Subject: Radio-controlled tracked chassis for our hire fleet

Hello,

We hire out remote-controlled equipment to training grounds, survey crews and film units. We need a tracked all-terrain robot chassis that carries their payloads over rough ground. Hirers don't treat machines gently, and we repair them in our own yard. We expect to take 100 a year.

It must carry 100 kg, with the payload's centre of mass up to 150 mm above its base. Payloads turn endlessly under their own drive. Their base has twelve M8 holes on a 240 mm circle, and the drive's reaction arm bolts to four M8 threads on a 160 mm circle that stays still. Wires come down the middle, to a 12 V, 5 A supply.

Laden, it should keep up with a walker at 3.5 km/h or more, climb and descend 30 degree slopes, stay parked on them without power, and take 150 mm kerbs. If the stop button is pressed or the radio is lost, it must come to rest within 1 s on level ground. It works in rain and dust, so IP54.

It has to pass an 800 mm doorway and fit a 1,350 mm van bay. The payload's base may sit at most 500 mm above the ground. Our tail lifts and crews can manage 150 kg without payload. Crews will lift the front by hand, so give them something to hold that takes 600 N upward. Our chargers are for 48 V systems, and give up to 58 V and 10 A.

We want to change a track or a worn wheel mounting with hand tools, without opening the body.

This is a mid-priced working machine: sound where it wears, plain elsewhere. We understand that you have a general machine and fabrication shop with an electronics bench, and the usual outside suppliers for mouldings, forgings, castings, extrusions, gears, rubber, printed parts and coatings.

Regards,
Fleet manager

# The design

### What a 30 degree slope asks of each track

At the mass limit the machine and payload weigh 250 kg. On 30 degrees each track must pull 250 × 9.81 × 0.5 / 2 = 613 N. The same pull must hold it parked. A payload whose centre is 150 mm above its base also makes the machine top-heavy, so the ground contact has to be long.

Hire use adds two rough cases: a wheel at full bump, which I estimate at 2,200 N, and a machine that pivots with its nose against a kerb. With a grip of 0.8, each track can pull about 980 N. Over a 550 mm gauge and a 425 mm lever to the idler wheels at the front, that gives a side push of about 1,300 N.

### Fitting between the door posts

A 350 mm hull, two 25 mm gaps and two 150 mm tracks make 700 mm. Tracks of 200 mm would fill the 800 mm doorway. The end road wheels stand 675 mm apart, so the ratio of contact length to gauge is 1.23, short enough to turn on the spot.

The front idler's axis is 200 mm up, and the track falls from it to the ground at about 34 degrees. The hull's chin stays behind the tread up to about 185 mm, so a 150 mm kerb meets rubber first. The small sprocket at the tail clears the ground run by 76 mm, out of the way of the road wheels' travel.

### Drives that don't fit across

Motors in line with the sprockets would be simplest. But a motor and its brake are 187 + 36 = 223 mm long, and two need 446 mm where the hull has 344 mm inside. So each motor lies lengthwise and drives a 10:1 worm reducer with a hollow output.

The 880 W motor gives 6 N m, or 6 × 10 × 0.87 = 52 N m at the sprocket. With eight teeth of 64 mm pitch the cord's radius is 81.5 mm, and the pull is 640 N. At 1,400 rpm the track runs at 140 × 0.512 m a minute, or 4.3 km/h. The reducer is rated 72 N m. The 157 N m peak exceeds that, so the motor drivers allow it for 2 s only; the reducer's maker must still confirm that overload.

A worm of this ratio can be driven backwards. A spring-applied 8 N m brake on each motor therefore parks the machine: 80 N m at the sprocket holds 980 N against 613 N. Its hand release frees a dead machine.

The sprocket overhangs the wall, so a flange bearing on a welded 4 mm doubler supports the shaft there, 80 mm from the track's centre. At peak, with 330 N of tension in each run, the sprocket pulls about 2,580 N. That bends the 25 mm C45 shaft by 206 N m, or 135 MPa. The reducer's output, 84.5 mm further in, holds the shaft's other end with 206 / 0.0845 = 2,440 N, which is still to be checked against its radial rating. The key presses on the hub's flank at about 100 MPa, too close to the yield of as-cast aluminium, so the cast sprocket is screwed to a steel hub.

### Keeping eight wheels on the ground

Rigid wheels would need less upkeep, but one stone would then lift the hull and put much of the load on one wheel. I use four sprung arms a side, each 90 mm long with 31 mm of wheel travel. The end springs have 106 N/mm and the middle ones 51 N/mm, because the end wheels also take the track's pull and the pitching on slopes.

At 2,200 N the hollow 20 mm road axle sees 2,200 × 70 / 684 = 225 MPa, below the yield of normalised C45, about 305 MPa. Fatigue at the press fit's edge is still to be worked out. The arms are milled 6061 and swing on PTFE-lined bushes sealed by O-rings. Their stainless 420 stubs screw in from outside, so a worn pivot is renewed without cutting or opening the hull.

### A track that stays tight and still comes off

Wheel travel slackens the track, so a fixed screw adjuster would leave it loose over bumps. The idler's carrier slides on an acetal pad, guided by four bronze bushes and pushed by a 600 N spring with 24 mm of take-up. In reverse the drive pulls on the top run and draws the idler back. After 3 mm the carrier stops solidly on the spring's seat.

At peak that pull is up to 2 × 1,920 = 3,840 N. It bends the idler axle by 3,840 × 66.5 / 785 = 325 MPa, which is why this axle is 42CrMo4, quenched and tempered to yield at about 750 MPa. Backing the screw off by 34 mm frees the spring and lets the idler go back 10 mm.

The idler's twin wheels run outside the two rows of drive lugs, and the road wheels between them. The idler wheels have 8 mm webs against the kerb's side push; the road wheels have 4 mm.

### A welded tub under bolted covers

At 100 a year no press tool pays. The hull is laser-cut and folded steel, welded in a jig: 3 mm S355 walls, a 2.5 mm pan that forms chin, floor and tail in one sheet, and five 30 mm square tubes across the floor. Tabs in notches locate the pan and the nose plates. Holes for the rim's rivet nuts are drilled after welding, so that weld distortion doesn't spoil the covers' fit.

The deck is 5 mm aluminium and the tail hatch 2 mm. Foam of 3 mm is squeezed to 2 mm by the heads of closed rivet nuts, so no bolt can crush it and no water follows a thread.

Wheels and sprockets are sand-cast A356 with 2 degrees of draft, turned only where they run or seat. Die-casting tools would not be repaid by 800 road wheels a year, and milling them from solid would waste most of the metal. Shafts, stubs, guide bushes and the dampers' sleeves are turned.

### The payload's turntable

A plain sliding turntable would be cheaper, but a tall payload on a slope tries to lift one edge. A bought four-point ball ring takes load both ways. Its outer ring turns and has the 240 mm circle. The fixed inner ring has the four M8 reaction threads. The 134 mm bore leaves room for the wires and a 12 V socket, and four grooves in the deck drain it.

The ring's axis is 268 mm behind the front wheels. At 198 mm a tall payload would tip the machine nose down at about 33 degrees, too little for rough ground. The 70 mm between them carry 110 kg of payload and ring back, which moves the laden centre of mass by 70 × 110 / 234 = 33 mm, close to the middle of the ground contact. The isolator sits behind the ring and 75 mm off the middle, so that its lever swings away from the turning payload.

### Power, cables and stopping

A 48 V, 20 Ah pack sits low in the hull. It feeds an 80 A fuse, an isolator, a precharged contactor and two motor drivers. The charge socket has its own 15 A fuse. The motors' phase cables and sensor cables run in separate saddles along the walls, 220 and 160 mm above the ground. The payload supply comes from behind the contactor, so a stop cuts it too.

On a stop the drives ramp down at 2 m/s², which takes 1.19 / 2 = 0.6 s. Then the contactor and brakes drop. If the stop button was pressed, a timer cuts their supply at 0.7 s whatever the controller does.

### Building and mending it

The hull is welded, painted and fitted with its handle. The gear motors are lowered in, then the shafts and wall bearings go in from outside. Arms, dampers, wheels and rollers follow. The track goes on with the idler drawn back and its outer wheel off. The electrics come in on one plate, then the battery, the hatch and the deck.

### Check against the brief

- **Payload 100 kg:** to be tested. Its bolt circles (twelve M8 on 240 mm, four fixed M8 on 160 mm) and its 12 V, 5 A supply are met. The ring turns endlessly, but the socket stands still and no slip ring is in the model: the buyer must say whether payloads bring one.
- **Speed:** met on level ground, 4.3 km/h. Downhill it is missed beyond about 10 degrees, where the tilt sensor holds the machine below 3.5 km/h. This stays open: we must ask the buyer, or improve the balance.
- **Climbing 30 degrees:** to be tested. I expect 134 kg bare, which leaves 66 N a track for drag. At the 150 kg limit only 27 N is left, and drag would take the motors over their continuous rating. Their heating on a long climb must be worked out before release; if it is too much, they must be larger.
- **Parking on 30 degrees:** to be tested. The brakes hold 980 N against 613 N, but with a tall payload the balance is close. The machine tips at about 36 degrees, nose down or nose up, which leaves 6 degrees for rough ground. Moving the ring further back would cost balance nose up.
- **Descending 30 degrees:** missed for hard braking. The laden centre of mass lies about 336 mm behind the front wheels and 376 mm up, so a rigid machine tips at 42 degrees, and the springs lower that to about 36. Braking at 2 m/s² on this slope acts like 39 degrees, and could tip the machine onto someone downhill. With a tall payload it must creep down. A tilt sensor on the control board therefore lowers the downhill speed evenly from 1.19 m/s at 5 degrees to 0.15 m/s at 30. If the brakes grip suddenly at 0.15 m/s, the centre of mass, 504 mm from the front wheels' contact, swings up by at most 0.15² × (376 / 504)² / (2 × 9.81) = 0.0006 m, or 0.6 mm. Tipping takes 504 × (1 - cos 6°) = 2.8 mm. Beyond 5 degrees the sensor also holds starts, and its own slowing, to 0.5 m/s², which acts like 32 degrees; a start uphill at 2 m/s² would act like 39 degrees nose up. Both limits are to be tested, the speed limit also as the machine noses over a crest. There it meets the slope faster than the limit, and even a stop command is a risk, so the instructions tell crews to creep over crests. That alone isn't enough: tall payloads need a longer ground contact, or a top speed well below the 3.5 km/h asked for, which the buyer would have to accept.
- **Kerb 150 mm:** the tracks meet it first; the climb is to be tested.
- **Stop within 1 s:** 0.6 s by setting, plus the receiver's fail-safe delay if the radio is lost; to be tested.
- **IP54:** to be tested. Wheel hubs rely on their bearings' own seals.
- **Size:** met, 700 mm wide (limit 800), about 1,205 mm long (1,350), payload face at 445 mm (500).
- **Mass 150 kg:** to be weighed. The budget is 119 kg, but the pieces add up to about 134 kg.
- **Handle 600 N:** met by legs and screws, not yet shown for the 3 mm nose plate, whose bending is to be worked out. Each leg bends by 300 × 34 = 10,200 N mm, or 64 MPa at its tapped end (yield about 210), and pulls its M6 screw with 10,200 / 6 = 1,700 N (proof load 11,600 N in class 8.8).
- **48 V charging:** met, 58 V and 10 A.
- **Changes from outside:** to be tested. The pivots unscrew from outside, but for both jobs the track's 24 mm lugs must be levered past the wheels. Whether the idler's 10 mm gives slack enough is to be calculated; if not, its slots must grow.
- **Mid price:** not costed.

Other trade-offs: the belly's 75 mm clearance falls to 44 mm at full bump. At full rated power the 960 Wh pack lasts about half an hour. A laden turn on the spot needs an estimated 54 N m, slightly over the continuous rating, so the heating sum must cover it too. The track must be ordered with this lug shape.

design.py (build123d, millimetres) builds the pieces and their assembly, and ends with product, the parts list, where each made piece names the folder of its shop programs. Its other words: bodies: what moves as one, the first standing still; joins: how the copies of a body hold; joints: a tree, each at 0 in the pose drawn; stops: copies that meet at the end of a range; loops: pins that close a linkage; couples: gears, screws, belts and cables; followers: pushed along until they touch; rolls: how it runs on the floor; springs: their two ends; cables: drawn only; order: each copy with the way it comes from, and how far; show: about six seconds of the product at work; along: threaded on before the wire is fixed; carries: the load of its use; yearly: how many are made in a year; spec: the ratings, loads, sizes and flows of such a product; drives: what moves each axis; tools: tool points with their payload. Part 1 of 4:

FILE: design.py
"""Tracked all-terrain robot chassis. x runs across the hull, y toward the tail, z up from the ground; the ring's axis stands at y = RING_Y."""
from math import acos, asin, atan2, cos, degrees, dist, pi, radians, sin, sqrt, tan

from build123d import *


# ---------------------------------------------------------------- hull
HULL_W, WALL = 350, 3
PAN_T, PAN_R, GLACIS_T = 2.5, 4, 2  # the belly and its inside bend radius
FLOOR_Z, CHIN_Z, BROW_Z, DECK_Z = 75, 226, 305, 405
NOSE_Y, DECK_FRONT, DECK_REAR = -455, -370, 295
FLOOR_FRONT = -298  # 18 behind the tread of the tracks' ramps, so that they meet a kerb first
FLOOR_REAR, TAIL_Y, SKIRT_Z, TAIL_SLOPE = 588, 670, 113, 17
DECK_T, GASKET_GAP = 5, 2
GASKET_T, HATCH_T, HATCH_GAP = 3, 2, 3  # the heads of the rim nuts let the foam be squeezed by a third
DECK_LAND, HATCH_LAND, RIM_NUT_HEAD, RIM_NUT_L = 10, 25, 13, 18  # gaskets across the ends, and closed rivet nuts
LIP, LEDGE_T = 30, 2.5  # the gaskets lie on lips and ledges
TAB_W, TAB_PLAY = 25, 0.2
FLOOR_TABS = (0.2, 0.8)  # shares of the floor's length
DECK_BOLT_X, DECK_BOLT_Y = 157.5, (-312, -248, -136, -48, 72, 132, 192, 252)
HATCH_BOLTS, HATCH_END_SPAN, HATCH_END_IN = (56, 196, 336), 105, 15  # down the slope, and a pair at each end
COVER_HOLE = 7  # ISO 273 coarse; the holes for the rim nuts are drilled after welding
TUBE, TUBE_WALL, FRONT_TUBE_Y, TUBE_NUT_X = 30, 1.5, -275, 127  # cross tubes, which lie on the floor and back it
FAN_W, FAN_T, FAN_Z, FAN_SCREWS = 120, 36, 195, 105  # filter fan on the tail
GRILLE_HOLE, GRILLE_PITCH, GRILLE_RINGS = 8, 10.8, 5
FILTER, FILTER_AT, FILTER_EARS = (200, 44, 12), (-140, 352), 186  # an air inlet in each wall, above the track
VENT, VENT_PITCH, VENTS = (28, 7), 12, 14
HANDLE_SPAN, HANDLE_D, HANDLE_OUT, HANDLE_R, HANDLE_Z = 156, 12, 36, 15, 268
FOOT_D, FOOT_H = 23, 8
FOOT_FLOOR, HANDLE_TAP = 2, 9
RECEIVER_AT, RECEIVER_HOLES = (64, -258), (42, 37)
SOUNDER_Y, SOUNDER_SPAN, SOUND_HOLES = -322, 26, ((-288, 8), (-314, 5))
ISOLATOR_AT = (-75, 235)  # its lever swings away from the ring
PANEL_HOLE, ANTENNA_HOLE = 22.3, 6.5  # 22 mm panel fittings to IEC 60947-5-1, SMA bulkhead
STOP_AT, CHARGE_AT, ANTENNA_AT = (-35, 190), (35, 190), (0, 290)  # across, and down the slope

HALF_W, INNER_W = HULL_W / 2, HULL_W - 2 * WALL
RIM_Z = DECK_Z - DECK_T - GASKET_GAP
LEDGE_W = INNER_W - 2 * DECK_BOLT_X
RIDGE, EAVE, BROW, CHIN = (DECK_REAR, RIM_Z), (DECK_FRONT, RIM_Z), (NOSE_Y, BROW_Z), (NOSE_Y, CHIN_Z)
TOE, HEEL, SKIRT = (FLOOR_FRONT, FLOOR_Z), (FLOOR_REAR, FLOOR_Z), (TAIL_Y, SKIRT_Z)
STERN = (TAIL_Y, RIM_Z - (TAIL_Y - DECK_REAR) * tan(radians(TAIL_SLOPE)))
SLOPE_L = dist(RIDGE, STERN)
SEAM, CHIN_SHORT = 1.2, 0.9  # the nose plates stop so far short of each crease, which leaves the groove for the weld

# ---------------------------------------------------------------- slewing ring
RING_OD, RING_BORE, RACE_D, RING_H, RING_STEP = 270, 134, 204, 32, 8
RING_Y = 70  # brings the laden centre of mass near the middle of the ground contact
RING_GAP, BALL_D, BALL_PLAY = 2, 14, 0.02  # four-point race
SEAL_GROOVE_W, SEAL_GROOVE_DEEP, SEAL_FROM_FACE = 3, 2.5, 3
PAYLOAD_PCD, PAYLOAD_BOLTS, RING_PCD, RING_BOLTS, RING_TAP = 240, 12, 160, 8, 12  # M8
ANCHORS, NIPPLE_ANGLE = 4, 120  # M8 in the top of the fixed ring
DRAINS, DRAIN = 4, (56, 10, 1.5)  # grooves in the deck that empty the ring's bore: length, width, depth
BACKING_OD, BACKING_ID, BACKING_T = 200, 120, 5
RACE_Z = (RING_H + RING_STEP) / 2

# ---------------------------------------------------------------- tracks, 150 x 64 x 38
TRACK_W, GAUGE, PITCH, LUG_H = 150, 550, 64, 12
LINKS, BAND = 38, 7  # aramid cords lie in the middle of the band
TREAD_TOP = ((26, -22), (66, 4), (58, 22), (22, 5))  # half of a chevron: across, along
TREAD_FLANK = 18  # degrees
TREAD_GROOVES = ((-19, 25, 47), (-11, 23, 40), (-3, 21, 31))  # along, knee, end
GROOVE_W, GROOVE_DEEP, WING_ANGLE = 5, 2, 33
WHISKER_D, WHISKER_H, WHISKER_AT = 2.4, 12, (60, 11)
FIRST_LUG = 83  # along the cord from the top of the idler
COG_X, COG_ROOT, COG_TIP, COG_H = 26.5, (18, 44), (14, 6), 24  # two rows of drive lugs inside; their flanks slope as the path of a driving peg does
TRACK_X, CORD_Z = GAUGE / 2, LUG_H + BAND / 2

# ---------------------------------------------------------------- running gear
IDLER_Y, IDLER_Z, IDLER_D, IDLER_SPREAD = -285, 200, 220, 106
CARRIER_D, CARRIER_T = 160, 18
SLIDE, CLAMP_GRID, STUD_HOLE, BOSS_D = (-24, 10), (72, 80), 8.2, 40  # the rear part of the slide only frees the track
GUIDE_D, GUIDE_FLANGE, GUIDE_BORE, GUIDE_PLAY = 14, (24, 4), 8.4, 0.2  # bushes on which the carrier slides
SLIDE_PAD, SLIDE_PAD_SHIFT = (214, 120, 2), 42  # between carrier and wall
CARRIER_WINDOW, CARRIER_CORNER, CARRIER_WINDOW_R, CARRIER_HOLE_D, CARRIER_HOLE_R = (40, 56), 8, 44, 24, 62
NOTCH_FLOOR, NOTCH_W, NOTCH_CORNER, CARRIER_HEEL, RECOIL = 24, 26, 4, 77, 3  # the spring's notch, and the flat that stops on its seat
TAKE_UP_COIL, TAKE_UP_FREE = (21.5, 3.5, 11), 81  # outside, wire, active coils: 24 N/mm and 600 N, for 330 N in the track
BLOCK_Y, BLOCK_L, BLOCK_H, BLOCK_T, BLOCK_SCREWS = -124, 24, 60, 20, 36  # tension block
SEAT_H, SEAT_W, TENSION_L, BACK_OFF = 44, 22, 130, 34  # spring seat and screw; backed off so far, the seat unloads the spring and frees the track
DOUBLER, DOUBLER_SHIFT, DOUBLER_CORNER, DOUBLER_T = (264, 130), 57, 24, 4
WHEEL_D, WHEEL_W, FIRST_WHEEL_Y, WHEEL_PITCH, WHEELS = 110, 32, -198, 225, 4
LEADS = (1, 1, -1, -1)  # the two front arms lead and the two rear ones trail
RIM_T, WEB_T, HUB_D, CAST_DRAFT, CAST_FILLET = 4, 4, 53, 2, 3
IDLER_WEB_T = 8  # takes the side push when the robot pivots against a kerb
WEB_HOLES, WHEEL_HOLE, IDLER_HOLE = 6, (14, 38.5), (54, 66)  # diameter, radius
BEARING_6004, BEARING_6001 = (20, 42, 12, 27), (12, 28, 8, 17)  # bore, outside, width, inner ring
CLIP_42, CLIP_28 = (44.5, 1.85, 1.75), (29.4, 1.3, 1.2)  # DIN 472: groove, its width, ring
HUB_LIP, HUB_MOUTH, SEAT_PRESS = 2.5, 36, {BEARING_6004: 0.02, BEARING_6001: 0.08}  # in aluminium and in acetal
ARM_L, ARM_W, ARM_T, ARM_HUB_L, ARM_GAP, ARM_BUMP, ARM_EYE = 90, 36, 21, 42, 9, 20, 58  # 31 mm of travel at the wheel
BUSH_ID, BUSH_OD, BUSH_L, BUSH_FLANGE, PIVOT_PLAY, END_PLAY = 20, 23, 16.5, (30, 1.5), 0.04, 0.2
SEAL_CORD = 2  # an O-ring round each bush's flange keeps the dirt out
STUB_HEX, STUB_THREAD, STUB_STUD, STUB_RELIEF, STUB_HOLE = 36, 16, 19, (13, 3), 16.4
WELD_NUT = (24, 13)  # DIN 928 M16
AXLE_HEAD, AXLE_PRESS, AXLE_PLAY, SLEEVE_D, SLEEVE_BORE = (28, 4), 0.04, 0.02, 26, 20.5  # the bearings slide on, g6
AXLE_BORE = (12, 66)  # lightens a road axle from its head
DAMPER_LEAN, EYE_D, EYE_W, EYE_BORE, EYE_PLAY = 18, 22, 20, 14, 0.06
EYE_FLANGE, EYE_BARREL, EYE_SLEEVE_BORE = (20, 2), 21, 10.2  # the sleeve on which an eye turns
SPRING_L, SPRING_TOP, BUFFER = 80, 62, (20, 20)
MIDDLE_COIL, MIDDLE_FREE = (36, 5.5, 6.5), 85  # outside, wire, active coils: 50 N/mm; a wheel bears 140 to 1200 N
END_COIL, END_FREE = (38, 6.5, 5.5), 88  # 106 N/mm; 480 to 2200 N, against the track's pull and the pitch on a slope
ROLLER_D, ROLLER_Y, ROLLER_HEX = 110, (5, 290), 17
RAIL_H, RAIL_END, RAIL_SCREW_Y = 20, 15, (-80, 60, 220, 360)
RAIL_DOUBLER_T, RAIL_LAND = 5, 10  # a welded strip under the rail, and how far it stands out all round

WHEEL_Z = LUG_H + BAND + WHEEL_D / 2
WHEEL_Y = [FIRST_WHEEL_Y + k * WHEEL_PITCH for k in range(WHEELS)]
PIVOT_Z = FLOOR_Z + PAN_T + TUBE / 2
ARM_DROOP = degrees(asin((PIVOT_Z - WHEEL_Z) / ARM_L))
PIVOT_Y = [y + lead * ARM_L * cos(radians(ARM_DROOP)) for y, lead in zip(WHEEL_Y, LEADS)]
TUBE_Y = [FRONT_TUBE_Y, *PIVOT_Y]
RAIL_Z, RAIL_W = IDLER_Z + (IDLER_D - ROLLER_D) / 2, ARM_GAP + ARM_T - RAIL_DOUBLER_T
EYE_Y, EYE_Z = [y - lead * ARM_EYE * cos(radians(ARM_DROOP)) for y, lead in zip(PIVOT_Y, LEADS)], PIVOT_Z - ARM_EYE * sin(radians(ARM_DROOP))
DAMPER_L = (RAIL_Z - EYE_Z) / cos(radians(DAMPER_LEAN))
TOP_EYE_Y = [y + lead * DAMPER_L * sin(radians(DAMPER_LEAN)) for y, lead in zip(EYE_Y, LEADS)]
BUMP_EYE = (PIVOT_Y[0] - ARM_EYE * cos(radians(ARM_DROOP - ARM_BUMP)), PIVOT_Z - ARM_EYE * sin(radians(ARM_DROOP - ARM_BUMP)))
STROKE = DAMPER_L - dist(BUMP_EYE, (TOP_EYE_Y[0], RAIL_Z))
ARM_X, ARM_FACE, RAIL_X = HALF_W + ARM_GAP, HALF_W + ARM_GAP + ARM_T, HALF_W + RAIL_DOUBLER_T
EYE_SLEEVE_L = EYE_FLANGE[1] + EYE_BARREL
DAMPER_X, WHEEL_X = ARM_FACE + EYE_FLANGE[1] + EYE_BARREL / 2, TRACK_X - WHEEL_W / 2
IDLER_X = [WHEEL_X - IDLER_SPREAD / 2, WHEEL_X + IDLER_SPREAD / 2]
PAIR = 2 * BEARING_6004[2]
ROLLER_SEAT = WHEEL_W / 2 - BEARING_6001[2]
AXLE_SHORT = 0.5  # an axle ends inside its last bearing, so that the washer clamps
CARRIER_X = HALF_W + SLIDE_PAD[2]
IDLER_HEAD_X = CARRIER_X + AXLE_HEAD[1] + 0.5
ROAD_AXLE_L = WHEEL_X + HUB_LIP + PAIR - AXLE_SHORT - ARM_X
IDLER_AXLE_L = IDLER_X[1] + HUB_LIP + PAIR - AXLE_SHORT - IDLER_HEAD_X
ROAD_SLEEVE_L = WHEEL_X + HUB_LIP - ARM_FACE
CARRIER_H, LONG_SLEEVE_L = IDLER_X[0] + HUB_LIP - CARRIER_X, IDLER_SPREAD - PAIR
ROLLER_HEX_L = WHEEL_X + ROLLER_SEAT - ARM_FACE
CLAMP_Y, SEAT_TRAVEL = IDLER_Y + sum(SLIDE) / 2, (SLIDE[0] - RECOIL, BACK_OFF)
CLAMPS = [(CLAMP_Y + i * CLAMP_GRID[0] / 2, IDLER_Z + k * CLAMP_GRID[1] / 2) for i in (-1, 1) for k in (-1, 1)]
BLOCK_HOLES = [(BLOCK_Y, IDLER_Z + k * BLOCK_SCREWS / 2) for k in (-1, 1)]
RAIL_Y0, RAIL_L = TOP_EYE_Y[0] - RAIL_END, TOP_EYE_Y[-1] - TOP_EYE_Y[0] + 2 * RAIL_END

# ---------------------------------------------------------------- drives
DRIVE_Y, DRIVE_Z = 600, 173  # the sprocket stands 76 above the ground run, clear of the wheels' travel
TEETH, TOOTH_D, TOOTH_BORE, TOOTH_R, TOOTH_L = 8, 20, 10, 67, 36  # the pegs clear the lugs' tips as they run in and out
SPROCKET_BOSS, SPROCKET_PCD, SPROCKET_BOLTS = (76, 16), 58, 6  # M8
SPROCKET_HUB_D, SPROCKET_HUB_L, HUB_FLANGE, HUB_PLAY = 40, 60, (74, 10), 0.04  # steel hub
DRIVE_DOUBLER, DRIVE_DOUBLER_SHIFT, SHAFT_FLOAT = (175, 150), 25, 0.2
SHAFT_D, SHAFT_PLAY, SHAFT_COLLAR, KEY_W, KEY_H, KEY_SEAT, KEYWAY_TOP = 25, 0.02, 32, 8, 7, 4, 15.8  # DIN 6885
REDUCER_KEY_L, SPROCKET_KEY_L = 70, 50
# 60 N m a side before the gear's losses, 4.3 km/h, and 640 N of pull a track (1900 at peak). The reducer is rated 72 N m, 1.4 times what it gives.
RATIO, MOTOR_RATED, MOTOR_PEAK, MOTOR_RPM, EFFICIENCY = 10, 6, 18, 1400, 0.87
WORM_Z, REDUCER_FACE, REDUCER_HUB, REDUCER_PILOT, REDUCER_PCD, REDUCER_NECK = 50, 43.5, 46, 70, 85, 85  # NMRV050
MOTOR_W, MOTOR_L, MOTOR_FLANGE, MOTOR_PILOT, MOTOR_BOLTS, MOTOR_SHAFT = 110, 187, 12, 95, 92, 19  # 110 frame
BRAKE_D, BRAKE_L, BRAKE_PCD, RELEASE_H = 102, 36, 90, 110
FLANGE_BEARING, BEARING_BOLTS, BEARING_FOOT, BEARING_END = 95, 70, 14, 36  # UCF205, stood on a corner to miss the reducer's screws
MOUNT_D, MOUNT_T, MOUNT_SPIGOT, MOUNT_BORE, MOUNT_BEVEL, MOUNT_SINK = 120, 18, 42, 34, 2, 10

CORD_R = TEETH * PITCH / (2 * pi)
SPROCKET_D = round(2 * CORD_R - BAND, 1)
MOUNT_X, BEARING_X = HALF_W - WALL - MOUNT_T, HALF_W + DOUBLER_T
REDUCER_X, MOTOR_Y, MOTOR_Z = MOUNT_X - REDUCER_FACE, DRIVE_Y - REDUCER_NECK, DRIVE_Z + WORM_Z
SHAFT_X = REDUCER_X - REDUCER_HUB - SHAFT_FLOAT
COLLAR_FROM, COLLAR_TO = BEARING_X + BEARING_END - SHAFT_X, TRACK_X - SPROCKET_HUB_L / 2 - SHAFT_X
SHAFT_L = COLLAR_TO + SPROCKET_HUB_L - AXLE_SHORT
SHAFT_KEYS = ((REDUCER_X - SHAFT_X, REDUCER_KEY_L), (TRACK_X - SHAFT_X, SPROCKET_KEY_L))

# ---------------------------------------------------------------- electrics
PLATE_W, PLATE_T, PLATE_FRONT, PLATE_REAR, NUT_HEAD = 280, 3, -295, 268, 0.5
BATTERY, STRAP_W, STRAP_T, PAD_T, PAD_GAP = (220, 170, 185), 50, 2, 3, 2
CHOCK_L, CHOCK_W, CHOCK_SPAN, CHOCK_PLAY = 120, 10, 90, 1  # bars before and behind the battery
DRIVER, DRIVER_AT, DRIVER_HOLES = (95, 150, 40), (65, -75), (70, 138)
CONTACTOR_AT, CONTACTOR_EARS = (-20, -183), 64
FUSE_AT, PACK_FUSE_AT, FUSE_EARS, FUSE_STUDS = (-100, -183), (60, 35), 62, (30, 22)
BUS_AT, BUS_EARS = (80, -183), 88
CONVERTER_AT, PAYLOAD_CONVERTER_AT, CONVERTER_EARS = (-65, -247), (-65, 36), 86
BOARD, BOARD_AT, BOARD_HOLES, STANDOFF_L = (110, 76, 1.6), (58, -250), (100, 66), 10
BOARD_PORTS = {"coil": (-38, 30), "right brake": (-25, 30), "right driver": (-7, 30), "left driver": (15, 30), "left brake": (33, 30),
               "supply": (-36, -29), "stop": (-21, -29), "sounder": (-8, -30), "receiver": (10, -30), "fan": (32, -30)}  # middles of its keyed sockets

PLATE_Z = PIVOT_Z + TUBE / 2 + NUT_HEAD
PLATE_TUBES = (0, 1, 3)
PLATE_TOP, BATTERY_Y = PLATE_Z + PLATE_T, TUBE_Y[PLATE_TUBES[-1]]
PLATE_SCREWS = [(s * TUBE_NUT_X, TUBE_Y[k]) for k in PLATE_TUBES for s in (1, -1)]
CHOCK_Y = [BATTERY_Y + k * ((BATTERY[1] + CHOCK_W) / 2 + CHOCK_PLAY) for k in (-1, 1)]
SADDLE_Y, POWER_LANE, SIGNAL_LANE, SADDLE_OUT, SADDLE_H = (95, 175), 220, 160, 28, 36  # cable saddles on the walls
EAR_T = 4  # feet of the bought boxes

# ---------------------------------------------------------------- standard sizes
COARSE = {2.5: 0.45, 3: 0.5, 4: 0.7, 5: 0.8, 6: 1, 8: 1.25, 10: 1.5, 12: 1.75, 16: 2}
TAP_DRILL = {4: 3.3, 6: 5, 8: 6.8, 10: 8.5, 12: 10.2}
CLEAR = {2.5: 2.9, 3: 3.4, 4: 4.5, 5: 5.5, 6: 6.6, 8: 9, 10: 11}
CAP_HEAD = {2.5: (4.5, 2), 3: (5.5, 2.5), 4: (7, 3), 5: (8.5, 4), 6: (10, 5), 8: (13, 6)}  # ISO 4762: head, key
HEX_HEAD = {6: (10, 4), 8: (13, 5.3), 10: (16, 6.4)}  # ISO 4017: flats, height
CLINCH = (5.4, 7.9, 2)  # M4: shank, body, height
STANDOFF_D, RIVET_NUT_D = 4.2, 9
END_TAP = 18  # thread in the end of an axle
LEAD, EDGE = 0.5, 0.3  # lead-in chamfer, broken edge
UP = (Align.CENTER, Align.CENTER, Align.MIN)
DOWN = (Align.CENTER, Align.CENTER, Align.MAX)
SIDES = (1, -1)


# ================================================================ sketch helpers
def grid(across, along, at=(0, 0)):
    return [(at[0] + i * across / 2, at[1] + k * along / 2) for k in (-1, 1) for i in (-1, 1)]


def ears(span, at=(0, 0)):
    return [(at[0] + i * span / 2, at[1]) for i in (-1, 1)]


def circle_of(diameter, count, start=0):
    return [(diameter / 2 * cos(radians(start + 360 * k / count)), diameter / 2 * sin(radians(start + 360 * k / count))) for k in range(count)]


def toward(a, b, length):
    """The point so far from a on the way to b."""
    return tuple(p + (q - p) * length / dist(a, b) for p, q in zip(a, b))


def heading(a, b):
    return degrees(atan2(b[1] - a[1], b[0] - a[0]))


def half_section(*points):
    """A closed (radius, z) outline, to be revolved about Z."""
    with BuildSketch(Plane.XZ) as sketch:
        Polygon(*points, align=None)
    return sketch.sketch


def blind_tap(size, depth):
    """Half section of a blind tapped hole that goes down from z = 0, with its countersink and the drill's point."""
    r, core, drilled = size / 2, TAP_DRILL[size] / 2, depth + 3 * COARSE[size]
    return [(0, 0), (r + LEAD, 0), (r, -LEAD), (r, -depth), (core, -depth), (core, -drilled), (0, -drilled - core / tan(radians(70)))]


def tapped_end(size, depth, z):
    """The same hole as the last points of a shaft's outline, whose end lies at z."""
    return [(r, z + down) for r, down in blind_tap(size, depth)[1:]]


def bent_section(points, thickness, plane=Plane.YZ, bend_r=None):
    """Section of a bent sheet that lies to the left of a line through points; the inside radius is bend_r, or one thickness."""
    tight, wide = bend_r or thickness, (bend_r or thickness) + thickness
    ways = [radians(heading(a, b)) for a, b in zip(points, points[1:])]
    turns = [0, *((b - a + pi) % (2 * pi) - pi for a, b in zip(ways, ways[1:])), 0]
    inner = [(p[0] - thickness * sin(w + t / 2) / cos(t / 2), p[1] + thickness * cos(w + t / 2) / cos(t / 2))
             for p, w, t in zip(points, [ways[0], *ways], turns)]
    with BuildSketch(plane) as sketch:
        Polygon(*points, *inner[::-1], align=None)
        for outside, inside, turn in list(zip(points, inner, turns))[1:-1]:
            for corner, radius in ((outside, wide if turn > 0 else tight), (inside, tight if turn > 0 else wide)):
                fillet(sketch.vertices().sort_by_distance((*corner, 0))[0], radius)
    return sketch.sketch


def about(origin, *points):
    return [(p[0] - origin[0], p[1] - origin[1]) for p in points]


# ================================================================ hull
GLACIS_LINE = about(EAVE, toward(EAVE, RIDGE, LIP), EAVE, toward(BROW, EAVE, TAB_PLAY))
PAN_LINE = about(TOE, toward(CHIN, TOE, CHIN_SHORT), TOE, HEEL, SKIRT, STERN, toward(STERN, RIDGE, LIP))
RIDGE_LINE = about(RIDGE, toward(RIDGE, STERN, LIP), RIDGE, toward(RIDGE, EAVE, LIP))
GLACIS_TABS = [(EAVE, BROW, 0.5)]
PAN_TABS = [(CHIN, TOE, 0.5), *((TOE, HEEL, share) for share in FLOOR_TABS)]
NOSE_H = BROW_Z - CHIN_Z - 2 * SEAM
HATCH_ENDS = (HATCH_END_IN, SLOPE_L - HATCH_END_IN)
BEARING_PATTERN = circle_of(BEARING_BOLTS * sqrt(2), 4)
BEARING_HOLES = [(DRIVE_Y + y, DRIVE_Z + z) for y, z in BEARING_PATTERN]
SHAFT_HOLE = MOUNT_SPIGOT + 0.3
GRILLE = [(0, 0), *(spot for n in range(1, GRILLE_RINGS + 1) for spot in circle_of(2 * n * GRILLE_PITCH, 6 * n))]
TAIL_HOLES = ((GRILLE, GRILLE_HOLE), (grid(FAN_SCREWS, FAN_SCREWS), CLEAR[4]))  # about the fan's axis


def on_slope(x, down, lift):
    return Location((0, *RIDGE), (-TAIL_SLOPE, 0, 0)) * Location((x, down, lift))


def on_edge(a, b, length, origin=(0, 0)):
    """A frame on the hull's outline: x runs from a to b, y points into the hull."""
    return Location((*about(origin, toward(a, b, length))[0], 0), (0, 0, heading(a, b)))


def make_side_plate():
    """x is the hull's y, and y its height. The notches take the tabs of the strips."""
    with BuildPart() as side:
        with BuildSketch() as sketch:
            Polygon(RIDGE, EAVE, BROW, CHIN, TOE, HEEL, SKIRT, STERN, align=None)
            for corner, radius in ((EAVE, 2 * GLACIS_T), (RIDGE, 2 * LEDGE_T), *((p, PAN_R + PAN_T) for p in (TOE, HEEL, SKIRT, STERN))):
                fillet(sketch.vertices().sort_by_distance((*corner, 0))[0], radius)
            for tabs, deep in ((GLACIS_TABS, GLACIS_T), ([(BROW, CHIN, 0.5)], WALL), (PAN_TABS, PAN_T)):
                with Locations(*[on_edge(a, b, share * dist(a, b)) for a, b, share in tabs]):
                    Rectangle(TAB_W + TAB_PLAY, 2 * deep, mode=Mode.SUBTRACT)
            screws = [*((y, RAIL_Z) for y in RAIL_SCREW_Y), *BLOCK_HOLES]
            for spots, d in ((screws, CLEAR[8]), (CLAMPS, STUD_HOLE), (BEARING_HOLES, CLEAR[10]), ([(DRIVE_Y, DRIVE_Z)], SHAFT_HOLE),
                             ([(y, PIVOT_Z) for y in PIVOT_Y], STUB_HOLE), (ears(FILTER_EARS, FILTER_AT), CLEAR[4])):
                with Locations(*spots):
                    Circle(d / 2, mode=Mode.SUBTRACT)
            with Locations(FILTER_AT), GridLocations(VENT_PITCH, 0, VENTS, 1):
                SlotOverall(*VENT, rotation=90, mode=Mode.SUBTRACT)
        extrude(amount=WALL)
    return side.part


def ledge(front, rear, nuts):
    """A strip along the top of a wall, from lip to lip, with holes for rivet nuts."""
    with BuildPart() as strip:
        with BuildSketch():
            with Locations((0, (front + rear) / 2)):
                Rectangle(LEDGE_W, rear - front - 2 * LIP - TAB_PLAY)
            with Locations(*[(0, y) for y in nuts]):
                Circle(RIVET_NUT_D / 2, mode=Mode.SUBTRACT)
        extrude(amount=LEDGE_T)
    return strip.part


def make_deck_ledge():
    return ledge(DECK_FRONT, DECK_REAR, DECK_BOLT_Y)


def make_hatch_ledge():
    return ledge(0, SLOPE_L, HATCH_BOLTS)


def hull_strip(line, thickness, origin, tabs=(), nuts=None, bend_r=None):
    """A bent sheet between the side plates; its tabs reach through their notches, and nuts says how far down the slope it takes two rivet nuts."""
    with BuildPart() as strip:
        extrude(bent_section(line, thickness, bend_r=bend_r), INNER_W / 2, both=True)
        if tabs:
            with BuildSketch(Plane.YZ):
                with Locations(*[on_edge(a, b, share * dist(a, b), origin) for a, b, share in tabs]):
                    Rectangle(TAB_W, thickness, align=(Align.CENTER, Align.MIN))
            extrude(amount=HALF_W, both=True)
        if nuts:
            with Locations(*[Location((0, -origin[0], -origin[1])) * on_slope(x, y, 0) for x, y in ears(HATCH_END_SPAN, (0, nuts))]):
                Cylinder(RIVET_NUT_D / 2, 3 * thickness, mode=Mode.SUBTRACT)
    return strip.part


def make_glacis():
    return hull_strip(GLACIS_LINE, GLACIS_T, EAVE, GLACIS_TABS)


def make_floor_pan():
    """Chin, floor and tail in one sheet, with the fan's grille in the tail."""
    strip = hull_strip(PAN_LINE, PAN_T, TOE, PAN_TABS, HATCH_ENDS[1], PAN_R)
    with BuildPart() as pan:
        add(strip)
        with BuildSketch(Plane((0, *about(TOE, (TAIL_Y, FAN_Z))[0]), x_dir=(1, 0, 0), z_dir=(0, -1, 0))):
            for spots, d in TAIL_HOLES:
                with Locations(*spots):
                    Circle(d / 2)
        extrude(amount=PAN_T, mode=Mode.SUBTRACT)
    return pan.part


def make_ridge():
    return hull_strip(RIDGE_LINE, LEDGE_T, RIDGE, nuts=HATCH_ENDS[0])


def make_nose_plate():
    with BuildPart() as plate:
        with BuildSketch():
            Rectangle(INNER_W, NOSE_H)
            Rectangle(HULL_W, TAB_W)
            with Locations(*ears(HANDLE_SPAN, (0, HANDLE_Z - (BROW_Z + CHIN_Z) / 2))):
                Circle(CLEAR[6] / 2, mode=Mode.SUBTRACT)
        extrude(amount=WALL)
    return plate.part


def make_cross_tube():
    """Its two holes vent it for welding, and take the rivet nuts."""
    with BuildPart() as tube:
        with BuildSketch(Plane.YZ):
            RectangleRounded(TUBE, TUBE, 2 * TUBE_WALL)
            RectangleRounded(TUBE - 2 * TUBE_WALL, TUBE - 2 * TUBE_WALL, TUBE_WALL, mode=Mode.SUBTRACT)
        extrude(amount=INNER_W / 2, both=True)
        with Locations(*ears(2 * TUBE_NUT_X)):
            Cylinder(RIVET_NUT_D / 2, TUBE, align=UP, mode=Mode.SUBTRACT)
    return tube.part


STUB_SHOULDER = ARM_GAP - BUSH_FLANGE[1]
STUB_L = STUB_SHOULDER + ARM_HUB_L + 2 * BUSH_FLANGE[1] + END_PLAY
STUB_TAP = 16


def stub_outline():
    stud, neck, corner, journal = STUB_THREAD / 2, STUB_RELIEF[0] / 2, STUB_HEX * 0.6, (BUSH_ID - PIVOT_PLAY) / 2
    return [(neck, -STUB_STUD), (stud, stud - neck - STUB_STUD), (stud, -STUB_RELIEF[1]), (neck, -STUB_RELIEF[1]), (neck, 0), (corner, 0),
            (corner, STUB_SHOULDER), (journal, STUB_SHOULDER), (journal, STUB_L - LEAD), (journal - LEAD, STUB_L)]


def make_pivot_stub():
    """Turned from stainless hexagon bar. Its M16 stud goes through the wall into a weld nut in the cross tube, so that it can be renewed."""
    with BuildPart() as stub:
        revolve(half_section((0, -STUB_STUD), *stub_outline(), *tapped_end(8, STUB_TAP, STUB_L)), Axis.Z)
        with BuildSketch():
            RegularPolygon(STUB_HEX / 2, 6, major_radius=False)
        extrude(amount=STUB_L, both=True, mode=Mode.INTERSECT)
    return stub.part


def make_drive_doubler():
    """Spreads the track's pull over the wall, under the flange bearing; x is the hull's y."""
    with BuildPart() as doubler:
        with BuildSketch():
            with Locations((-DRIVE_DOUBLER_SHIFT, 0)):
                SlotOverall(*DRIVE_DOUBLER)
        extrude(amount=DOUBLER_T)
        Hole(SHAFT_HOLE / 2)
        with Locations(*BEARING_PATTERN):
            Hole(CLEAR[10] / 2)
    return doubler.part


def make_doubler():
    """Stiffens the wall behind an idler carrier and its tension block, and carries the four studs."""
    with BuildPart() as doubler:
        with BuildSketch():
            with Locations((DOUBLER_SHIFT, 0)):
                RectangleRounded(*DOUBLER, DOUBLER_CORNER)
        extrude(amount=DOUBLER_T)
        with GridLocations(*CLAMP_GRID, 2, 2):
            Hole(STUD_HOLE / 2)
        with Locations(*about((CLAMP_Y, IDLER_Z), *BLOCK_HOLES)):
            Hole(CLEAR[8] / 2)
    return doubler.part


DECK_BOLTS = [(s * DECK_BOLT_X, y) for s in SIDES for y in DECK_BOLT_Y]
HATCH_HOLES = [*((s * DECK_BOLT_X, y) for s in SIDES for y in HATCH_BOLTS), *(spot for y in HATCH_ENDS for spot in ears(HATCH_END_SPAN, (0, y)))]
RING_HOLES = circle_of(RING_PCD, RING_BOLTS, 180 / RING_BOLTS)


def cover(front, rear, thickness, holes, window=0):
    """A plate as wide as the hull with (spots, diameter) holes; a gasket keeps only a rim, as wide as window across its ends."""
    with BuildPart() as plate:
        with BuildSketch():
            with Locations((0, (front + rear) / 2)):
                inset = 2 * WALL if window else 0
                RectangleRounded(HULL_W - inset, rear - front - inset, 2)
                if window:
                    RectangleRounded(INNER_W - 2 * LEDGE_W, rear - front - inset - 2 * window, 5, mode=Mode.SUBTRACT)
            for spots, d in holes:
                with Locations(*spots):
                    Circle(d / 2, mode=Mode.SUBTRACT)
        extrude(amount=thickness)
    return plate.part


DRAIN_R = (RING_BORE + RACE_D) / 4


def make_deck():
    """Rain in the ring's bore runs off through the grooves under the fixed ring."""
    plate = cover(DECK_FRONT, DECK_REAR, DECK_T, [
        (DECK_BOLTS, COVER_HOLE), ([(x, RING_Y + y) for x, y in RING_HOLES], CLEAR[8]), ([(0, RING_Y), ISOLATOR_AT], PANEL_HOLE), (grid(*RECEIVER_HOLES, RECEIVER_AT), CLEAR[4]),
        (ears(SOUNDER_SPAN, (0, SOUNDER_Y)), CLEAR[2.5]), *(([(0, y)], d) for y, d in SOUND_HOLES)])
    with BuildPart() as deck:
        add(plate)
        with BuildSketch(Plane.XY.offset(DECK_T)):
            with Locations((0, RING_Y)), PolarLocations(DRAIN_R, DRAINS):
                SlotOverall(*DRAIN[:2])
        extrude(amount=-DRAIN[2], mode=Mode.SUBTRACT)
    return deck.part


def make_hatch():
    return cover(HATCH_GAP, SLOPE_L, HATCH_T, [(HATCH_HOLES, COVER_HOLE), ([STOP_AT, CHARGE_AT], PANEL_HOLE), ([ANTENNA_AT], ANTENNA_HOLE)])


def make_deck_gasket():
    return cover(DECK_FRONT, DECK_REAR, GASKET_T, [(DECK_BOLTS, RIM_NUT_HEAD + 0.4)], DECK_LAND)


def make_hatch_gasket():
    return cover(0, SLOPE_L, GASKET_T, [(HATCH_HOLES, RIM_NUT_HEAD + 0.4)], HATCH_LAND)


def make_backing_ring():
    with BuildPart() as ring:
        with BuildSketch():
            Circle(BACKING_OD / 2)
            Circle(BACKING_ID / 2, mode=Mode.SUBTRACT)
            with Locations(*RING_HOLES):
                Circle(CLEAR[8] / 2, mode=Mode.SUBTRACT)
        extrude(amount=BACKING_T)
    return ring.part


HANDLE_LEG = HANDLE_OUT - FOOT_FLOOR


def make_handle():
    """Its ends lie on z = 0, and are tapped M6."""
    half = HANDLE_SPAN / 2
    with BuildPart() as handle:
        with BuildLine(Plane.XZ) as path:
            FilletPolyline((-half, 0), (-half, HANDLE_LEG), (half, HANDLE_LEG), (half, 0), radius=HANDLE_R)
        with BuildSketch():
            with Locations((-half, 0)):
                Circle(HANDLE_D / 2)
        sweep(path=path.line)
        with Locations(*ears(HANDLE_SPAN)):
            Cylinder(6 / 2, HANDLE_TAP, align=UP, mode=Mode.SUBTRACT)
    return handle.part


FOOT_CUP = HANDLE_D + 0.5


def make_handle_foot():
    with BuildPart() as foot:
        Cylinder(FOOT_D / 2, FOOT_H, align=UP)
        chamfer(foot.edges().sort_by(Axis.Z)[-1], 1)
        with Locations((0, 0, FOOT_H)):
            CounterBoreHole(CLEAR[6] / 2, FOOT_CUP / 2, FOOT_H - FOOT_FLOOR)
    return foot.part


# ================================================================ slewing ring
INNER_R, OUTER_R = (RACE_D - RING_GAP) / 2, (RACE_D + RING_GAP) / 2


def ring_section(r0, r1, z0, groove_r, groove_z):
    with BuildSketch(Plane.XZ) as section:
        with Locations(((r0 + r1) / 2, z0 + RING_H / 2)):
            Rectangle(r1 - r0, RING_H)
        chamfer(section.vertices(), 2 * LEAD)
        with Locations((groove_r, groove_z)):
            Rectangle(2 * SEAL_GROOVE_DEEP, SEAL_GROOVE_W, mode=Mode.SUBTRACT)
    return section.sketch


LOW_SEAL_Z = SEAL_FROM_FACE + SEAL_GROOVE_W / 2
HIGH_SEAL_Z = RING_H + RING_STEP - LOW_SEAL_Z
PAYLOAD_HOLES = circle_of(PAYLOAD_PCD, PAYLOAD_BOLTS, 180 / PAYLOAD_BOLTS)
ANCHOR_HOLES = circle_of(RING_PCD, ANCHORS)
NIPPLE_TAP = 8


def radial(angle, radius, z=RACE_Z):
    """A frame on the ring whose z points outward."""
    way = Vector(cos(radians(angle)), sin(radians(angle)), 0)
    return Plane(way * radius + Vector(0, 0, z), x_dir=(0, 0, 1), z_dir=way).location


def tap_cutter(size, depth):
    with BuildPart() as cutter:
        revolve(half_section(*blind_tap(size, depth)), Axis.Z)
    return cutter.part


def make_inner_ring():
    """Screwed to the deck from below. A payload's drive or lock reacts on the four threads in its top; the row of balls is drawn as one bead"""
    hole = tap_cutter(8, RING_TAP)
    with BuildPart() as ring:
        revolve(ring_section(RING_BORE / 2, INNER_R, 0, INNER_R, LOW_SEAL_Z), Axis.Z)
        with Locations((0, 0, RACE_Z)):
            Torus(RACE_D / 2, BALL_D / 2)
        with Locations(*[Location((x, y, 0), (180, 0, 0)) for x, y in RING_HOLES], *[(x, y, RING_H) for x, y in ANCHOR_HOLES]):
            add(hole, mode=Mode.SUBTRACT)
    return ring.part


def make_outer_ring():
    """Turns, and carries the payload on 12 x M8."""
    hole = tap_cutter(8, RING_TAP)
    with BuildPart() as ring:
        revolve(ring_section(OUTER_R, RING_OD / 2, RING_STEP, OUTER_R, HIGH_SEAL_Z), Axis.Z)
        with Locations((0, 0, RACE_Z)):
            Torus(RACE_D / 2, BALL_D / 2 + BALL_PLAY, mode=Mode.SUBTRACT)
        with Locations(*[(x, y, RING_H + RING_STEP) for x, y in PAYLOAD_HOLES]):
            add(hole, mode=Mode.SUBTRACT)
        with Locations(radial(NIPPLE_ANGLE, RING_OD / 2)):
            Cylinder(6 / 2, NIPPLE_TAP, align=DOWN, mode=Mode.SUBTRACT)
    return ring.part


def lip_seal(seat_r, way):
    """Its foot sits in a groove at seat_r; the lip, drawn 0.5 into the other ring, points inward and down for way = 1."""
    w, reach = SEAL_GROOVE_W / 2, RING_STEP - LOW_SEAL_Z + 0.5
    lip = [(SEAL_GROOVE_DEEP, w), (-2, w), (-8, 1 - reach), (-7.5, -reach), (-2, -1), (0, -w), (SEAL_GROOVE_DEEP, -w)]
    with BuildPart() as seal:
        revolve(half_section(*[(seat_r + way * r, way * z) for r, z in lip]), Axis.Z)
    return seal.part


def make_upper_seal():
    return lip_seal(OUTER_R, 1)


def make_lower_seal():
    return lip_seal(INNER_R, -1)


def make_grease_nipple():
    """DIN 71412 A, M6."""
    with BuildPart() as nipple:
        revolve(half_section((0, -5.5), (3, -5.5), (3, 0), (3, 3), (2, 5), (3.25, 7.5), (2, 10), (0, 10)), Axis.Z)
        with BuildSketch():
            RegularPolygon(3.5, 6, major_radius=False)
        extrude(amount=3)
    return nipple.part


# ================================================================ track
# The cord runs forward over the last roller, round the idler, under the road wheels and up round the sprocket.
CORD_WHEELS = [(ROLLER_Y[-1], RAIL_Z, (ROLLER_D + BAND) / 2), (IDLER_Y, IDLER_Z, (IDLER_D + BAND) / 2),
               *((y, WHEEL_Z, (WHEEL_D + BAND) / 2) for y in (WHEEL_Y[0], WHEEL_Y[-1])), (DRIVE_Y, DRIVE_Z, CORD_R)]


def on_wheel(wheel, angle, lift=0):
    return (wheel[0] + (wheel[2] + lift) * cos(angle), wheel[1] + (wheel[2] + lift) * sin(angle))


def cord_runs():
    """For each wheel from the idler on: the wheel, the next one, and the outward angles at which the cord meets and leaves it."""
    wheels = CORD_WHEELS[1:] + CORD_WHEELS[:1]
    pairs = list(zip(wheels, wheels[1:] + wheels[:1]))
    leaves = [atan2(b[1] - a[1], b[0] - a[0]) - acos((a[2] - b[2]) / dist(a[:2], b[:2])) for a, b in pairs]
    return [(a, b, meet, meet + (leave - meet) % (2 * pi)) for (a, b), meet, leave in zip(pairs, leaves[-1:] + leaves, leaves)]


CORD_L = sum(a[2] * (leave - meet) + dist(on_wheel(a, leave), on_wheel(b, leave)) for a, b, meet, leave in cord_runs())


def on_cord(length):
    """The point of the cord so far past the top of the idler, and its outward angle."""
    length %= CORD_L
    for a, b, meet, leave in cord_runs():
        if length <= a[2] * (leave - meet):
            return on_wheel(a, meet + length / a[2]), meet + length / a[2]
        length -= a[2] * (leave - meet)
        start, end = on_wheel(a, leave), on_wheel(b, leave)
        if length <= dist(start, end):
            return toward(start, end, length), leave
        length -= dist(start, end)


def cord_frame(length):
    (y, z), angle = on_cord(length)
    return Plane((0, y, z), x_dir=(1, 0, 0), z_dir=(0, cos(angle), sin(angle))).location


def cord_outline(lift):
    """The area inside the cord, grown by lift."""
    with BuildSketch(Plane.YZ) as sketch:
        with BuildLine():
            for a, b, meet, leave in cord_runs():
                ThreePointArc(on_wheel(a, meet, lift), on_wheel(a, (meet + leave) / 2, lift), on_wheel(a, leave, lift))
                Line(on_wheel(a, leave, lift), on_wheel(b, leave, lift))
        make_face()
    return sketch.sketch


LUG_STATIONS = [FIRST_LUG + k * CORD_L / LINKS for k in range(LINKS)]
TOOTH_ANGLE = next(degrees(angle) for spot, angle in (on_cord(s + PITCH / 2) for s in LUG_STATIONS) if spot[0] > DRIVE_Y + CORD_R * 0.9)


def both_wings(half):
    return [*half, *[(-x, y) for x, y in half[::-1]]]


def tread_lug():
    """A chevron that reaches from the cord to just above the tread."""
    height = CORD_Z + 0.5
    with BuildPart() as lug:
        with BuildSketch():
            Polygon(*both_wings(TREAD_TOP), align=None)
            offset(amount=height * tan(radians(TREAD_FLANK)), kind=Kind.INTERSECTION)
        extrude(amount=height, taper=TREAD_FLANK)
    return lug.part


def tread_grooves():
    with BuildPart() as grooves:
        with BuildSketch(Plane.XY.offset(CORD_Z / 2)):
            for along, knee, end in TREAD_GROOVES:
                back = along + (end - knee) * tan(radians(WING_ANGLE))
                Polygon(*both_wings([(knee, along), (end, back), (end - 2, back + GROOVE_W - 1), (knee - 1, along + GROOVE_W)]), align=None)
        extrude(amount=CORD_Z)
    return grooves.part


def drive_lug():
    with BuildPart() as lug:
        for depth, size in ((BAND / 2 + COG_H, COG_TIP), (BAND / 2 - 2.5, COG_ROOT)):
            with BuildSketch(Plane.XY.offset(-depth)):
                Rectangle(*size)
        loft(ruled=True)
    return lug.part


def make_track():
    """As it lies round its wheels. Every lug has its two vent whiskers; those that the ground presses flat aren't drawn"""
    frames = [cord_frame(s) for s in LUG_STATIONS]
    lug, grooves, cog = tread_lug(), tread_grooves(), drive_lug()
    with BuildPart() as sipes:
        with Locations(*frames):
            add(grooves)
        extrude(cord_outline(CORD_Z - GROOVE_DEEP), TRACK_W / 2, both=True, mode=Mode.SUBTRACT)
    with BuildPart() as track:
        with Locations(*frames):
            add(lug)
        extrude(cord_outline(CORD_Z), TRACK_W / 2, both=True, mode=Mode.INTERSECT)
        add(sipes.part, mode=Mode.SUBTRACT)
        extrude(cord_outline(BAND / 2), TRACK_W / 2, both=True)
        extrude(cord_outline(-BAND / 2), TRACK_W / 2, both=True, mode=Mode.SUBTRACT)
        with Locations(*[frame * Location((row * COG_X, 0)) for frame in frames for row in SIDES]):
            add(cog)
        with Locations(*[frame for frame in frames if frame.position.Z > 2 * CORD_Z]):
            with Locations(*[(s * WHISKER_AT[0], WHISKER_AT[1], CORD_Z - GROOVE_DEEP) for s in SIDES]):
                Cylinder(WHISKER_D / 2, WHISKER_H + GROOVE_DEEP, align=UP)
    return track.part


# ================================================================ wheels
def wheel_section(diameter, hub_d, hub_l, stock=0, rim_faced=True, web_t=WEB_T):
    """Rim, web and hub of a cast wheel about z = 0, with the foundry's draft; stock is added to the faces that are turned."""
    lean, rim = tan(radians(CAST_DRAFT)), diameter / 2 - RIM_T
    high, hub, web = WHEEL_W / 2 + stock * rim_faced, hub_l / 2 + stock, web_t / 2
    roots = [(hub_d / 2 + (hub_l / 2 - web) * lean, web), (rim - (WHEEL_W / 2 - web) * lean, web)]
    top = [(0, hub), (hub_d / 2 - stock * lean, hub), *roots, (rim + (high - WHEEL_W / 2) * lean, high), (diameter / 2 + stock, high)]
    crown = [(diameter / 2 + stock + high * lean, 0)] if stock else []
    with BuildSketch(Plane.XZ) as section:
        Polygon(*top, *crown, *[(r, -z) for r, z in top[::-1]], align=None)
        fillet([section.vertices().sort_by_distance((r, k * z, 0))[0] for r, z in roots for k in (1, -1)], CAST_FILLET)
        if not stock:
            chamfer(section.vertices().group_by(Axis.X)[-1], 1)
    return section.sketch


def seat_outline(bearing, clip, start, mouth):
    """The bore for two bearings, a shoulder at start and a circlip, from the inboard face out."""
    seat, groove, end = (bearing[1] - SEAT_PRESS[bearing]) / 2, clip[0] / 2, start + 2 * bearing[2]
    return [(mouth / 2, 0), (mouth / 2, start), (seat, start), (seat, end), (groove, end), (groove, end + clip[1]), (seat, end + clip[1]),
            (seat, WHEEL_W - LEAD), (seat + LEAD, WHEEL_W)]


def web_holes(hole):
    return circle_of(2 * hole[1], WEB_HOLES, 180 / WEB_HOLES)


def cast_wheel(diameter, hole, web_t=WEB_T):
    with BuildPart() as wheel:
        revolve(wheel_section(diameter, HUB_D, WHEEL_W, web_t=web_t), Axis.Z)
        seat = [(r, z - WHEEL_W / 2) for r, z in seat_outline(BEARING_6004, CLIP_42, HUB_LIP, HUB_MOUTH)]
        revolve(half_section((0, -WHEEL_W / 2), *seat, (0, WHEEL_W / 2)), Axis.Z, mode=Mode.SUBTRACT)
        with Locations(*web_holes(hole)):
            Hole(hole[0] / 2)
    return wheel.part


def make_road_wheel():
    return cast_wheel(WHEEL_D, WHEEL_HOLE)


def make_idler_wheel():
    return cast_wheel(IDLER_D, IDLER_HOLE, IDLER_WEB_T)


def sprocket_casting(stock=0):
    """Hollow pegs stand on both faces of the web, and drive the track's two rows of lugs; a gusset fills the wedge between each and the rim."""
    root, web, bore, lean = TOOTH_D / 2, WEB_T / 2 - EDGE, TOOTH_BORE / 2, tan(radians(CAST_DRAFT))
    tip, foot = root - (TOOTH_L - web) * lean, root + CAST_FILLET + 0.5
    with BuildPart() as peg:
        with BuildSketch(Plane.XZ) as section:
            Polygon((0, 0), (foot, 0), (foot, web), (root, web), (tip, TOOTH_L), (0, TOOTH_L), align=None)
            for corner, radius in (((root, web, 0), CAST_FILLET), ((tip, TOOTH_L, 0), 1)):
                fillet(section.vertices().sort_by_distance(corner)[0], radius)
        revolve(axis=Axis.Z)
        with BuildSketch(Plane.YZ) as gusset:
            side, high, sunk = root - 2, WHEEL_W / 2, web - 0.1
            Polygon(*both_wings([(foot - 2, 0.5), (foot - 2, sunk), (side, sunk), (side - high * lean, high)]), align=None)
            fillet([gusset.vertices().sort_by_distance((s * side, sunk, 0))[0] for s in SIDES], CAST_FILLET)
        extrude(amount=root)
        with Locations((-TOOTH_R, 0)):
            Cylinder(SPROCKET_D / 2 - LEAD, TOOTH_L, align=UP, mode=Mode.INTERSECT)
    with BuildPart() as hollow:
        flare = bore + TOOTH_L * lean / 2
        revolve(half_section((0, -TOOTH_L), (flare, -TOOTH_L), (bore, 0), (flare, TOOTH_L), (0, TOOTH_L)), Axis.Z)
    with BuildPart() as casting:
        revolve(wheel_section(SPROCKET_D, *SPROCKET_BOSS, stock, rim_faced=False), Axis.Z)
        with PolarLocations(TOOTH_R, TEETH):
            add(peg.part)
            add(peg.part, rotation=(180, 0, 0))
            add(hollow.part, mode=Mode.SUBTRACT)
    return casting.part


SPROCKET_HOLES = circle_of(SPROCKET_PCD, SPROCKET_BOLTS, 180 / SPROCKET_BOLTS)


def chamfered_bore(diameter, length):
    """Half section of a bore about z = 0, with a lead-in at each end."""
    top = [(diameter / 2, length / 2 - LEAD), (diameter / 2 + LEAD, length / 2), (0, length / 2)]
    return half_section(*top, *[(r, -z) for r, z in top[::-1]])

def make_sprocket():
    """Centred on the steel hub, and screwed to its flange."""
    casting = sprocket_casting()
    with BuildPart() as sprocket:
        add(casting)
        revolve(chamfered_bore(SPROCKET_HUB_D, SPROCKET_BOSS[1]), Axis.Z, mode=Mode.SUBTRACT)
        with Locations(*SPROCKET_HOLES):
            Hole(CLEAR[8] / 2)
    return sprocket.part


HUB_FACE = -SPROCKET_BOSS[1] / 2


def hub_outline():
    r, flange, end, back = (SPROCKET_HUB_D - HUB_PLAY) / 2, HUB_FLANGE[0] / 2, SPROCKET_HUB_L / 2, HUB_FACE - HUB_FLANGE[1]
    return [(r - LEAD, -end), (r, LEAD - end), (r, back), (flange - LEAD, back), (flange, back + LEAD),
            (flange, HUB_FACE - LEAD), (flange - LEAD, HUB_FACE), (r, HUB_FACE), (r, end - LEAD), (r - LEAD, end)]


def make_sprocket_hub():
    """Takes the key's load in steel; z = 0 is the middle of the track."""
    with BuildPart() as hub:
        revolve(half_section((0, -SPROCKET_HUB_L / 2), *hub_outline(), (0, SPROCKET_HUB_L / 2)), Axis.Z)
        revolve(chamfered_bore(SHAFT_D, SPROCKET_HUB_L), Axis.Z, mode=Mode.SUBTRACT)
        Box(KEYWAY_TOP, KEY_W, SPROCKET_HUB_L, align=(Align.MIN, Align.CENTER, Align.CENTER), mode=Mode.SUBTRACT)
        with Locations(*SPROCKET_HOLES):
            Hole(8 / 2)
    return hub.part


ROLLER_MOUTH = 24


def make_top_roller():
    with BuildPart() as roller:
        r = ROLLER_D / 2
        seat = seat_outline(BEARING_6001, CLIP_28, ROLLER_SEAT, ROLLER_MOUTH)
        revolve(half_section(*seat, (r - 2, WHEEL_W), (r, WHEEL_W - 2), (r, 2), (r - 2, 0)), Axis.Z)
    return roller.part


# ================================================================ suspension and idler carrier
ARM_HOLES = ((0, BUSH_OD, ARM_HUB_L), (ARM_EYE, 10, ARM_T), (ARM_L, BEARING_6004[0], ARM_T))  # place, diameter, length


def make_swing_arm():
    """The pivot is at the origin, in a hub that holds its two bushes far apart; the wheel's axle is at x = ARM_L."""
    with BuildPart() as arm:
        with BuildSketch():
            with Locations((ARM_L / 2, 0)):
                SlotCenterToCenter(ARM_L, ARM_W)
        extrude(amount=ARM_T)
        Cylinder(ARM_W / 2, ARM_HUB_L, align=UP)
        for x, d, length in ARM_HOLES:
            with Locations((x, 0, length), Location((x, 0, 0), (180, 0, 0))):
                CounterSinkHole(d / 2, d / 2 + LEAD, counter_sink_angle=90)
    return arm.part


def axle_outline(length, seat):
    """A headed axle; the first stretch, as long as seat, is pressed in."""
    head, r, press = AXLE_HEAD[0] / 2, (BEARING_6004[0] - AXLE_PLAY) / 2, (BEARING_6004[0] + AXLE_PRESS) / 2
    return [(head - LEAD, -AXLE_HEAD[1]), (head, LEAD - AXLE_HEAD[1]), (head, 0), (press, 0), (press, seat - 1), (r, seat), (r, length - 1), (r - LEAD, length)]


def headed_axle(length, seat, bore=None):
    hollow = [(0, -AXLE_HEAD[1])]
    if bore:
        r, floor = bore[0] / 2, bore[1] - AXLE_HEAD[1]
        hollow = [(0, floor + r / tan(radians(70))), (r, floor), (r, -AXLE_HEAD[1])]
    with BuildPart() as axle:
        revolve(half_section(*hollow, *axle_outline(length, seat), *tapped_end(10, END_TAP, length)), Axis.Z)
    return axle.part


IDLER_SEAT = CARRIER_X + CARRIER_H - IDLER_HEAD_X


def make_road_axle():
    return headed_axle(ROAD_AXLE_L, ARM_T, AXLE_BORE)


def make_idler_axle():
    return headed_axle(IDLER_AXLE_L, IDLER_SEAT)


def ring(outside, bore, height, edge=0):
    with BuildPart() as part:
        Cylinder(outside / 2, height, align=UP)
        Hole(bore / 2)
        if edge:
            chamfer(part.edges().filter_by(GeomType.CIRCLE), edge)
    return part.part


def make_road_sleeve():
    return ring(SLEEVE_D, SLEEVE_BORE, ROAD_SLEEVE_L, EDGE)


def make_long_sleeve():
    return ring(SLEEVE_D, SLEEVE_BORE, LONG_SLEEVE_L, EDGE)


ROLLER_STUD, ROLLER_RELIEF, ROLLER_TAP = 22, (9.4, 3.5), 14
ROLLER_AXLE_L = ROLLER_HEX_L + 2 * BEARING_6001[2] - AXLE_SHORT


def roller_axle_outline():
    r, stud, neck, big = (BEARING_6001[0] - AXLE_PLAY) / 2, 12 / 2, ROLLER_RELIEF[0] / 2, ROLLER_HEX * 0.6
    return [(neck, -ROLLER_STUD), (stud, stud - neck - ROLLER_STUD), (stud, -ROLLER_RELIEF[1]), (neck, -ROLLER_RELIEF[1]), (neck, 0), (big, 0),
            (big, ROLLER_HEX_L - 2), (8, ROLLER_HEX_L - 2), (8, ROLLER_HEX_L), (r, ROLLER_HEX_L), (r, ROLLER_AXLE_L - LEAD), (r - LEAD, ROLLER_AXLE_L)]


def make_roller_axle():
    """Turned from hexagon bar, and screwed into the rail by its M12 stud."""
    with BuildPart() as axle:
        revolve(half_section((0, -ROLLER_STUD), *roller_axle_outline(), *tapped_end(6, ROLLER_TAP, ROLLER_AXLE_L)), Axis.Z)
        with BuildSketch():
            RegularPolygon(ROLLER_HEX / 2, 6, major_radius=False)
        extrude(amount=ROLLER_AXLE_L, both=True, mode=Mode.INTERSECT)
    return axle.part


RAIL_TAPS = {size: [y - RAIL_Y0 for y in spots] for size, spots in ((8, RAIL_SCREW_Y), (10, TOP_EYE_Y), (12, ROLLER_Y))}


def make_side_rail():
    """Carries the dampers' top eyes and the top rollers."""
    with BuildPart() as rail:
        Box(RAIL_L, RAIL_H, RAIL_W, align=(Align.MIN, Align.CENTER, Align.MIN))
        for size, spots in RAIL_TAPS.items():
            with Locations(*[(x, 0, RAIL_W) for x in spots]):
                CounterSinkHole(size / 2, size / 2 + LEAD, counter_sink_angle=90)
    return rail.part


def make_rail_doubler():
    """Spreads the twist that the dampers put into the rail over the wall; its origin is the rail's."""
    with BuildPart() as doubler:
        with BuildSketch():
            with Locations((RAIL_L / 2, 0)):
                RectangleRounded(RAIL_L + 2 * RAIL_LAND, RAIL_H + 2 * RAIL_LAND, RAIL_LAND)
        extrude(amount=RAIL_DOUBLER_T)
        with Locations(*[(x, 0) for x in RAIL_TAPS[8]]):
            Hole(CLEAR[8] / 2)
    return doubler.part


CARRIER_SLOTS = grid(*CLAMP_GRID)
SLOT_W, SLOT_L = GUIDE_D + GUIDE_PLAY, SLIDE[1] - SLIDE[0] - GUIDE_PLAY
CARRIER_SINK = (AXLE_HEAD[0] + 1, IDLER_HEAD_X - CARRIER_X)
TAKE_UP_L, GUIDE_L = CARRIER_HEEL + RECOIL - NOTCH_FLOOR, SLIDE_PAD[2] + CARRIER_T + GUIDE_PLAY


def boss_outline():
    """The boss that holds the idler's axle; its nose reaches into the hub, up to the bearing."""
    nose, boss, step = SLEEVE_D / 2, BOSS_D / 2, CARRIER_H - HUB_LIP - 1
    return [(nose - EDGE, CARRIER_H), (nose, CARRIER_H - EDGE), (nose, step), (boss - 1, step), (boss, step - 1), (boss, CARRIER_T + 2), (boss + 2, CARRIER_T)]
